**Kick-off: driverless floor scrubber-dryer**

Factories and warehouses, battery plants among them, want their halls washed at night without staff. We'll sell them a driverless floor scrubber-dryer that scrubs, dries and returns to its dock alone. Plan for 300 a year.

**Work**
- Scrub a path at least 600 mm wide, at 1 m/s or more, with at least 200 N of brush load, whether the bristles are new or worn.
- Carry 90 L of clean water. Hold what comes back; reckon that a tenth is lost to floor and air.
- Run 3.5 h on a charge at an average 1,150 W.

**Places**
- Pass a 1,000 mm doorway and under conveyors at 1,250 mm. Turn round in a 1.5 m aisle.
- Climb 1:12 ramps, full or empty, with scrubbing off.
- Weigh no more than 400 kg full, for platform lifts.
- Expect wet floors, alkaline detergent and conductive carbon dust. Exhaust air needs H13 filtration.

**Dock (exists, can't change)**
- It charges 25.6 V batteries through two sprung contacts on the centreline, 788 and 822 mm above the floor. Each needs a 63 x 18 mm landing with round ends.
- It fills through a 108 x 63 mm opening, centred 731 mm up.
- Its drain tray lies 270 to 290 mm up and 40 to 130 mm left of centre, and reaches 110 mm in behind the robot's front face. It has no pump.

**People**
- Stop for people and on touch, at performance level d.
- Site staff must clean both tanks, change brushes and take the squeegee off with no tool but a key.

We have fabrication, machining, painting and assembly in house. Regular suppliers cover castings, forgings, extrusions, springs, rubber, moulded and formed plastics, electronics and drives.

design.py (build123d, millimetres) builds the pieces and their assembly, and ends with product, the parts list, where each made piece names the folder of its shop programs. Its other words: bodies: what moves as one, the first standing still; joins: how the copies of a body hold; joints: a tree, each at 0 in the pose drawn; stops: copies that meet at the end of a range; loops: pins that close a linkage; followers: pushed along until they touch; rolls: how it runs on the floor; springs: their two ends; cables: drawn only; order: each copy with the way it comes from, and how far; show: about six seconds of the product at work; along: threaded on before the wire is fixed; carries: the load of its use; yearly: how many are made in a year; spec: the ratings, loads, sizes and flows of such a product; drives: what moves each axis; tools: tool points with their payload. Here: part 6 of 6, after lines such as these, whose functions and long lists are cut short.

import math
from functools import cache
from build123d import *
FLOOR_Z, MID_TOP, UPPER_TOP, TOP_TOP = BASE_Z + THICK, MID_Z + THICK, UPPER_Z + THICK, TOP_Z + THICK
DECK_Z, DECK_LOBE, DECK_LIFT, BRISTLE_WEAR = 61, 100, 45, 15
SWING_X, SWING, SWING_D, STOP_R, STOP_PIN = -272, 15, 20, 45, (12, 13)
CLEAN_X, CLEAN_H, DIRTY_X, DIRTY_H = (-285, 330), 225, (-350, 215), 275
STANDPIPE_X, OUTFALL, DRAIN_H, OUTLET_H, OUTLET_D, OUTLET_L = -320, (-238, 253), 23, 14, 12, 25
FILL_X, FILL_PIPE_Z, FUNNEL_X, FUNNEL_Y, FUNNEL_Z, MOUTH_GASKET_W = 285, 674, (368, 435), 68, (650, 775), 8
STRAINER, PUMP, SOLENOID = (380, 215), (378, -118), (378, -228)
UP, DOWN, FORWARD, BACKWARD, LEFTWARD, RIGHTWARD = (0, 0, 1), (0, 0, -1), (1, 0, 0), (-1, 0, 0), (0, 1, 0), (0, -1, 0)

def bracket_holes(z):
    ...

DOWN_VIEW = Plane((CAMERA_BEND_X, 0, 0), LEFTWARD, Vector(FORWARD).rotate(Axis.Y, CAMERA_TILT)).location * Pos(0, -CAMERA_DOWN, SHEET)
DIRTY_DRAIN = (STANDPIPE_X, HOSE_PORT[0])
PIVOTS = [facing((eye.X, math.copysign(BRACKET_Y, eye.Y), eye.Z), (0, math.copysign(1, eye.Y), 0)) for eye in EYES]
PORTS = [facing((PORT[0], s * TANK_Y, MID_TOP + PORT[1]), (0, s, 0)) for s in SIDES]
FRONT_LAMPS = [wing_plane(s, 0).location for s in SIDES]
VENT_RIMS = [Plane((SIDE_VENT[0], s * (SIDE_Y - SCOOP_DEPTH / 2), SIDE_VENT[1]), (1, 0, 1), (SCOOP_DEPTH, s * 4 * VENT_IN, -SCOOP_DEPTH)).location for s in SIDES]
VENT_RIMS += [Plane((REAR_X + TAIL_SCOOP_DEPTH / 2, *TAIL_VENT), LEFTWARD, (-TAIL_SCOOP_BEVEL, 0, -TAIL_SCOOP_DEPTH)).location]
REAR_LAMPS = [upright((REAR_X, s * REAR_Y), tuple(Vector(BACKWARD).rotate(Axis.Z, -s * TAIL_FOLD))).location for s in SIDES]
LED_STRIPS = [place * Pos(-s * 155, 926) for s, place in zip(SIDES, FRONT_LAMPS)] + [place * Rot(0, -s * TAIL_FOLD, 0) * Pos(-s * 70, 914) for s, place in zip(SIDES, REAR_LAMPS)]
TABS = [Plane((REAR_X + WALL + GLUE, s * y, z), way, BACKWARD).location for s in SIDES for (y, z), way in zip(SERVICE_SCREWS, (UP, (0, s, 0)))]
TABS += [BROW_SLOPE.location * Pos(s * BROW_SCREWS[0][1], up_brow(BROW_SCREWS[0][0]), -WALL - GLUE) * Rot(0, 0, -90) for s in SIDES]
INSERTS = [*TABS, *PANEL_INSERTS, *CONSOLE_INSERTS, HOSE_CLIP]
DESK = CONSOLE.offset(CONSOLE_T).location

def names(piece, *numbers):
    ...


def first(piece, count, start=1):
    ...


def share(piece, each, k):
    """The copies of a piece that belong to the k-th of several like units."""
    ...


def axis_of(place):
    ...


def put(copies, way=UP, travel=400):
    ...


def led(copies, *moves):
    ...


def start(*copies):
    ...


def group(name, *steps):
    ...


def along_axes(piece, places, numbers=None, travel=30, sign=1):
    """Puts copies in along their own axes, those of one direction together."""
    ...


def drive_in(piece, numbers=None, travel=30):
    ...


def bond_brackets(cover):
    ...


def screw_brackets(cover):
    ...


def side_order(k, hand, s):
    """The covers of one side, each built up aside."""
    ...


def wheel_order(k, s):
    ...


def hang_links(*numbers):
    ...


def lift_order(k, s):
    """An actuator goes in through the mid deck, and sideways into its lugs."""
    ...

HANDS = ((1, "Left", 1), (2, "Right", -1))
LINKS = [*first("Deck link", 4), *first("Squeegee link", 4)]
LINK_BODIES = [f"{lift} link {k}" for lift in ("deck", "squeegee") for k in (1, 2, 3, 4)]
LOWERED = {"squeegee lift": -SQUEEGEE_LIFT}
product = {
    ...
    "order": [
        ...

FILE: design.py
        group("upper frame", start("Mid deck-1"), put(first("Post", 4), UP, 250), put(first("Cross rail", 2), DOWN, 250), put(names("Lug", 1, 2), BACKWARD, 30), put(names("Lug", 3, 4), FORWARD, 30), put(["Waist plate-1", *first("Waist wing", 2)], DOWN, 150),
              put(first("Side rail", 2), UP, 320), put(first("Post foot", 4), DOWN, 30), put(first("Post cap", 4), UP, 30), put(first("Peg", len(bracket_holes(MID_TOP))), UP, 20), put("Slot floor-1", FORWARD, 60), *drive_in("Slot screw")),
        *(group(body, start(copy), *along_axes("Link bush", PIVOTS, (2 * k - 1, 2 * k), 15, -1)) for k, (body, copy) in enumerate(zip(LINK_BODIES, LINKS), 1)),
        group("deck", start("Deck plate-1"), put("Deck bracket-1", UP, 30), put(names("Lug", 5, 6), UP, 30), put(first("Nozzle", 3), UP, 20), *hang_links(1, 2, 3, 4),
              *(put([f"Brush gearmotor-{k}", f"Brush shaft-{k}"], UP, 100) for k in (1, 2, 3)), *drive_in("Motor screw"),
              *(step for k in (1, 2, 3) for step in (group(f"brush hub {k}", start(f"Brush hub-{k}"), put(share("Drive pin", 3, k) + share("Magnet", 3, k), DOWN, 30)), put(f"@brush hub {k}", DOWN, 40))),
              put(first("Hub washer", 3), DOWN, 20), *drive_in("Hub screw")),
        group("carrier", start("Carrier-1"), put("Stop pin-1", UP, 20), put("Swing bush-1", DOWN, 20)),
        group("hanger", start("Squeegee hanger-1"), put(names("Lug", 7, 8), UP, 30), put("Thrust washer-1", DOWN, 20), put("@carrier", DOWN, 30), put("Swing pin-1", DOWN, 30), *drive_in("Swing screw"),
              *hang_links(5, 6, 7, 8)),

        group("squeegee", start("Squeegee beam-1"), put(["Rear wall-1", "Front wall-1"], DOWN, 50), put("Hose stub-1", UP, 30), put("Rear blade-1", DOWN, 60), put("Rear strap-1", DOWN, 60), put(first("Strap clamp", 2), DOWN, 60),
              *drive_in("Clamp screw"), put("Front blade-1", DOWN, 60), put("Front strap-1", DOWN, 60), *drive_in("Strap screw"), put(first("Roller", 2), UP, 40), *drive_in("Roller screw", None, 40),
              put(first("Castor arm", 2), UP, 60), *drive_in("Arm screw"),
              *(step for k in (1, 2) for step in (group(f"tail castor {k}", start(f"Tail castor stem-{k}", f"Tail castor fork-{k}", f"Tail castor wheel-{k}"), put(f"Stem nut-{2 * k - 1}", UP, 40)), put(f"@tail castor {k}", DOWN, 80))),
              put(names("Stem nut", 2, 4), UP, 30), put("Hose cuff-1", UP, 40)),
        group("guide", start("Plunger guide-1"), put("Guide bush-1", DOWN, 50), put("Guide bush-2", UP, 50)),
        group("plunger", start("Plunger-1"), put("Spring seat-1", DOWN, 20), put(["Nose castor stem-1", "Nose castor body-1", "Nose castor wheels-1"], DOWN, 30), put("Buffer-1", UP, 170), put("Castor spring-1", UP, 170)),
        group("clean tank", start("Clean trough-1"), put("Clean baffle-1", UP, 250), put("Outlet stub-1", FORWARD, 30), put("Clean hood-1", UP, 250), put("Vent pipe-1", UP, 20),
              *along_axes("Port neck", PORTS), *along_axes("Port cap", PORTS), put(["Fill grommet-1", "Probe grommet-1"], UP, 20), put("Level probe-1", UP, 220)),
        group("dirty hood", start("Dirty hood-1"), put(first("Lid boss", 4), UP, 20)),
        group("dirty tank", start("Dirty trough-1"), put(["Dirty baffle-1", "Low baffle-1", *first("Tank rib", 4), "Suction pipe-1"], UP, 300), put("Hose stub-2", DOWN, 30), put("Hose stub-3", FORWARD, 30), put("@dirty hood", UP, 280),
              put(["Float grommet-1", "Probe grommet-2"], UP, 20), put(["Float valve-1", "Level probe-2"], UP, 220), put("Drain valve-1", FORWARD, 40), put("Spout-1", FORWARD, 40),
              put(names("Hose cuff", 2, 3), DOWN, 40), put("Lid gasket-1", UP, 20)),
        group("tank lid", start("Tank lid-1"), put("Basket-1", DOWN, 30), put("Lid handle-1", UP, 20)),
        group("funnel", start("Funnel stand-1"), put("Funnel mouth-1", UP, 20), put("Funnel-1", BACKWARD, 100), put("Fill pipe-1", BACKWARD, 30), put("Dosing grommet-1", BACKWARD, 20)),
        group("camera", start("Camera bracket-1"), put("Depth camera-2", axis_of(DOWN_VIEW), 30), *drive_in("Camera screw")),
        group("fuse panel", start("Fuse panel-1"), put("Fuse box-1", BACKWARD, 20), put(["Isolator-1", "Isolator knob-1"], BACKWARD, 20), *drive_in("Fuse screw", (1, 2, 3, 4))),
        group("nose cover", start("Nose cover-1"), *bond_brackets("Nose cover"), put("Nose safety edge-1", FORWARD, 30)),
        group("waist cover", start("Waist cover-1"), *bond_brackets("Waist cover")),
        *(step for hand in HANDS for step in side_order(*hand)),
        group("dock block", start("Dock block-1"), put(first("Charging bar", 2), FORWARD, 20), *drive_in("Contact screw"), put(first("Cable lug", 2), BACKWARD, 20), *drive_in("Terminal screw")),
        group("front frame", start("Front frame-1"), *bond_brackets("Front frame"), *along_axes("Insert", INSERTS, range(7, 15)), put("@dock block", FORWARD, 50), *drive_in("Dock screw"), put("Front panel-1", FORWARD, 60),
              *drive_in("Cover screw", range(7, 15)), put("Recorder-1", FORWARD, 30), put(["Beacon-1", "Mouth gasket-1"], BACKWARD, 20), *along_axes("LED strip", LED_STRIPS, (1, 2)),
              *(put(f"{hand} front lamp-1", axis_of(FRONT_LAMPS[k - 1]), 30) for k, hand, _ in HANDS)),
        group("rear shell", start("Rear shell-1"), *bond_brackets("Rear shell"), put(names("Screw tab", 1, 3), FORWARD, 20), put(names("Insert", 1, 3, 19), BACKWARD, 60), *along_axes("LED strip", LED_STRIPS, (3, 4)), *along_axes("Vent rim", VENT_RIMS, [3]),
              *(put(f"{hand} rear lamp-1", axis_of(REAR_LAMPS[k - 1]), 30) for k, hand, _ in HANDS), put("Hose clip-1", BACKWARD, 60), *drive_in("Cover screw", [19], 70)),
        group("camera hood", start("Camera hood-1"), put("Depth camera-1", BACKWARD, 50)),
        group("roof", start("Roof-1"), put("Roof ledge-1", DOWN, 150), *along_axes("Screw tab", TABS, (5, 6), 20, -1), *along_axes("Insert", INSERTS, (5, 6, 15, 16, 17, 18)), put("@camera hood", FORWARD, 60)),
        group("handwheel", start("Handwheel-1"), put("Ball knob-1", axis_of(DESK), 20)),
        group("console", start("Console-1"), *(put(copies, axis_of(DESK), 50) for copies in (["Screen-1", "Start button-1", "Key switch-1", *first("Socket", 2)], ["Stop button-1", "Stop head-1"],
              ["Steering encoder-1", "Steering shaft-1"], ["Filler neck-1", "Filler cap-1"], "@handwheel", "Dome nut-1")), put(first("Panel nut", 6), [-v for v in axis_of(DESK)], 40)),
        start("@base"),
        *(put([f"Castor plate-{k}", f"Castor fork-{k}", f"Castor wheel-{k}"], DOWN, 100) for k in (1, 2)),
        *drive_in("Castor screw"),
        put("@guide", DOWN, 80),
        *drive_in("Guide screw"),
        put("@plunger", DOWN, 170),
        put("Plunger washer-1", UP, 20),
        *drive_in("Plunger screw"),
        put("@deck", DOWN, 260),
        put("@hanger", DOWN, 120),
        *drive_in("Pivot screw", range(1, 16, 2), 25),
        *(step for k, _, s in HANDS for step in wheel_order(k, s)),
        put([*first("Motor driver", 5), "Converter-1", "Contactor-1", "Fuse holder-1"], UP, 220),
        *drive_in("Driver screw"),
        put(first("Electrics cover", 2), UP, 220),
        *drive_in("Box screw"),
        put(["Riser bush-4", "Hose bush-3"], UP, 20),
        put("@nose cover", FORWARD, 60),
        *screw_brackets("Nose cover"),
        put("@upper frame", UP, 300),
        *(led(share("Post screw", 4, k), (0, 0, 20), (0, 80 * s, 0)) for k, _, s in HANDS),
        *lift_order(1, 1),
        *lift_order(2, -1),
        put("@waist cover", FORWARD, 320),
        *screw_brackets("Waist cover"),
        put("Battery-1", RIGHTWARD, 800),  # a workshop changes it with the covers of the right side off
        *drive_in("Battery screw"),
        *(step for _, hand, s in HANDS for step in (put(f"@{hand} skirt", (0, s, 0), 350), *screw_brackets(f"{hand} skirt"), put(f"@{hand} rear corner", (-1, s, 0), 120), *screw_brackets(f"{hand} rear corner"))),
        put([*names("Riser bush", 5, 6, 7), "Hose bush-4"], UP, 20),
        put("@fuse panel", UP, 150),
        *drive_in("Fuse screw", (5, 6)),
        put("@clean tank", UP, 600),
        *drive_in("Tank screw", (1, 2, 3, 4)),
        put(["Safety scanner-1", "Water pump-1", "Water valve-1"], UP, 600),
        led("Strainer-1", (16, 0, 0), (0, 0, 600)),
        *drive_in("Pump screw"),
        put("Upper deck-1", UP, 350),
        *drive_in("Shelf screw"),
        put("Riser bush-1", UP, 20),
        put("@funnel", UP, 350),
        put("@dirty tank", UP, 620),
        *drive_in("Tank screw", (5, 6, 7, 8)),
        put(["Suction fan-1", "Dust module-1", "Dosing pump-1", "Can holder-1"], UP, 350),
        *drive_in("Fan screw", None, 300),
        *drive_in("Holder screw", (1, 2, 3, 4), 300),
        put("Detergent can-1", UP, 350),
        put("Top plate-1", UP, 100),
        *drive_in("Top screw"),
        put(names("Riser bush", 2, 3) + first("Hose bush", 2), UP, 20),
        put(["Computer-1", "Safety relay-1", *first("Standoff", 4), *first("Roof bow", 2)], UP, 200),
        *drive_in("Computer screw"),
        *drive_in("Bow screw"),
        put("Control board-1", UP, 200),
        *drive_in("Board screw"),
        put("Lidar stand-1", UP, 200),
        led("@camera", (0, 0, 2), (50, 0, 0), (0, 0, 200)),
        *drive_in("Stand screw"),
        *drive_in("Holder screw", (5, 6)),
        put("Lidar-1", UP, 60),
        *drive_in("Lidar screw"),
        *(step for cover, way in (("Left side panel", (0, 120, 0)), ("Right side panel", (0, -120, 0)), ("Front frame", (250, 0, 0)), ("Rear shell", (-250, 0, 0))) for step in (
            led(f"@{cover if 'side' in cover else cover.lower()}", (0, 0, 9), way), *screw_brackets(cover))),
        put("Service panel-1", BACKWARD, 80),
        *drive_in("Cover screw", (1, 2, 3, 4)),
        put(["Drain hose-1", "Drain cock-1", "Cock lever-1"], BACKWARD, 100),
        put("@tank lid", UP, 300),
        put(first("Star knob", 4, 3), UP, 200),
        put("@roof", UP, 250),
        *drive_in("Ledge screw"),
        put("Brow cover-1", UP, 150),
        *drive_in("Brow screw"),
        put("@console", axis_of(DESK), 80),
        *drive_in("Cover screw", (5, 6, 15, 16, 17, 18)),
        put("Roof lid-1", UP, 150),
        *(put([f"Brush block-{k}", f"Brush ring-{k}", f"Bristles-{k}"], DOWN, 60) for k in (1, 2, 3)),
        led("@squeegee", (0, 0, -12), (-200, 0, 0)),
        put(names("Star knob", 1, 2), UP, 18),
    ],
    "show": [
        {"move": {"deck lift": DECK_LIFT}, "seconds": 0.8},
        {"move": {"deck lift": 0, **LOWERED}, "seconds": 1},
        {"move": {"roll": 700, "left brush": -1080, "middle brush": 1080, "right brush": 1080}, "seconds": 2.5, "steady": True},
        {"move": {"roll": 1000, "left brush": -1800, "middle brush": 1800, "right brush": 1800, "squeegee swing": SWING}, "seconds": 1, "steady": True},
        {"move": {"squeegee swing": 0}, "seconds": 0.4},
        {"move": {"deck lift": DECK_LIFT, "squeegee lift": 0}, "seconds": 1},
    ],
    "spec": {"size": [965, 895, 1115], "grams": 245000, "volts": 25.6, "watts": 1150, "run_hours": 3.5, "flows": [
        {"of": "water", "bar": 0.03, "in": [FUNNEL_X[0] - 5, 0, FILL_PIPE_Z], "out": [CLEAN_X[1] + 15, STRAINER[1], MID_TOP + OUTLET_H], "bore": 8},
        {"of": "water", "bar": 0.03, "in": [STANDPIPE_X, 0, UPPER_TOP - 35], "out": [*DIRTY_DRAIN, UPPER_TOP - 35], "bore": 25}]},
}
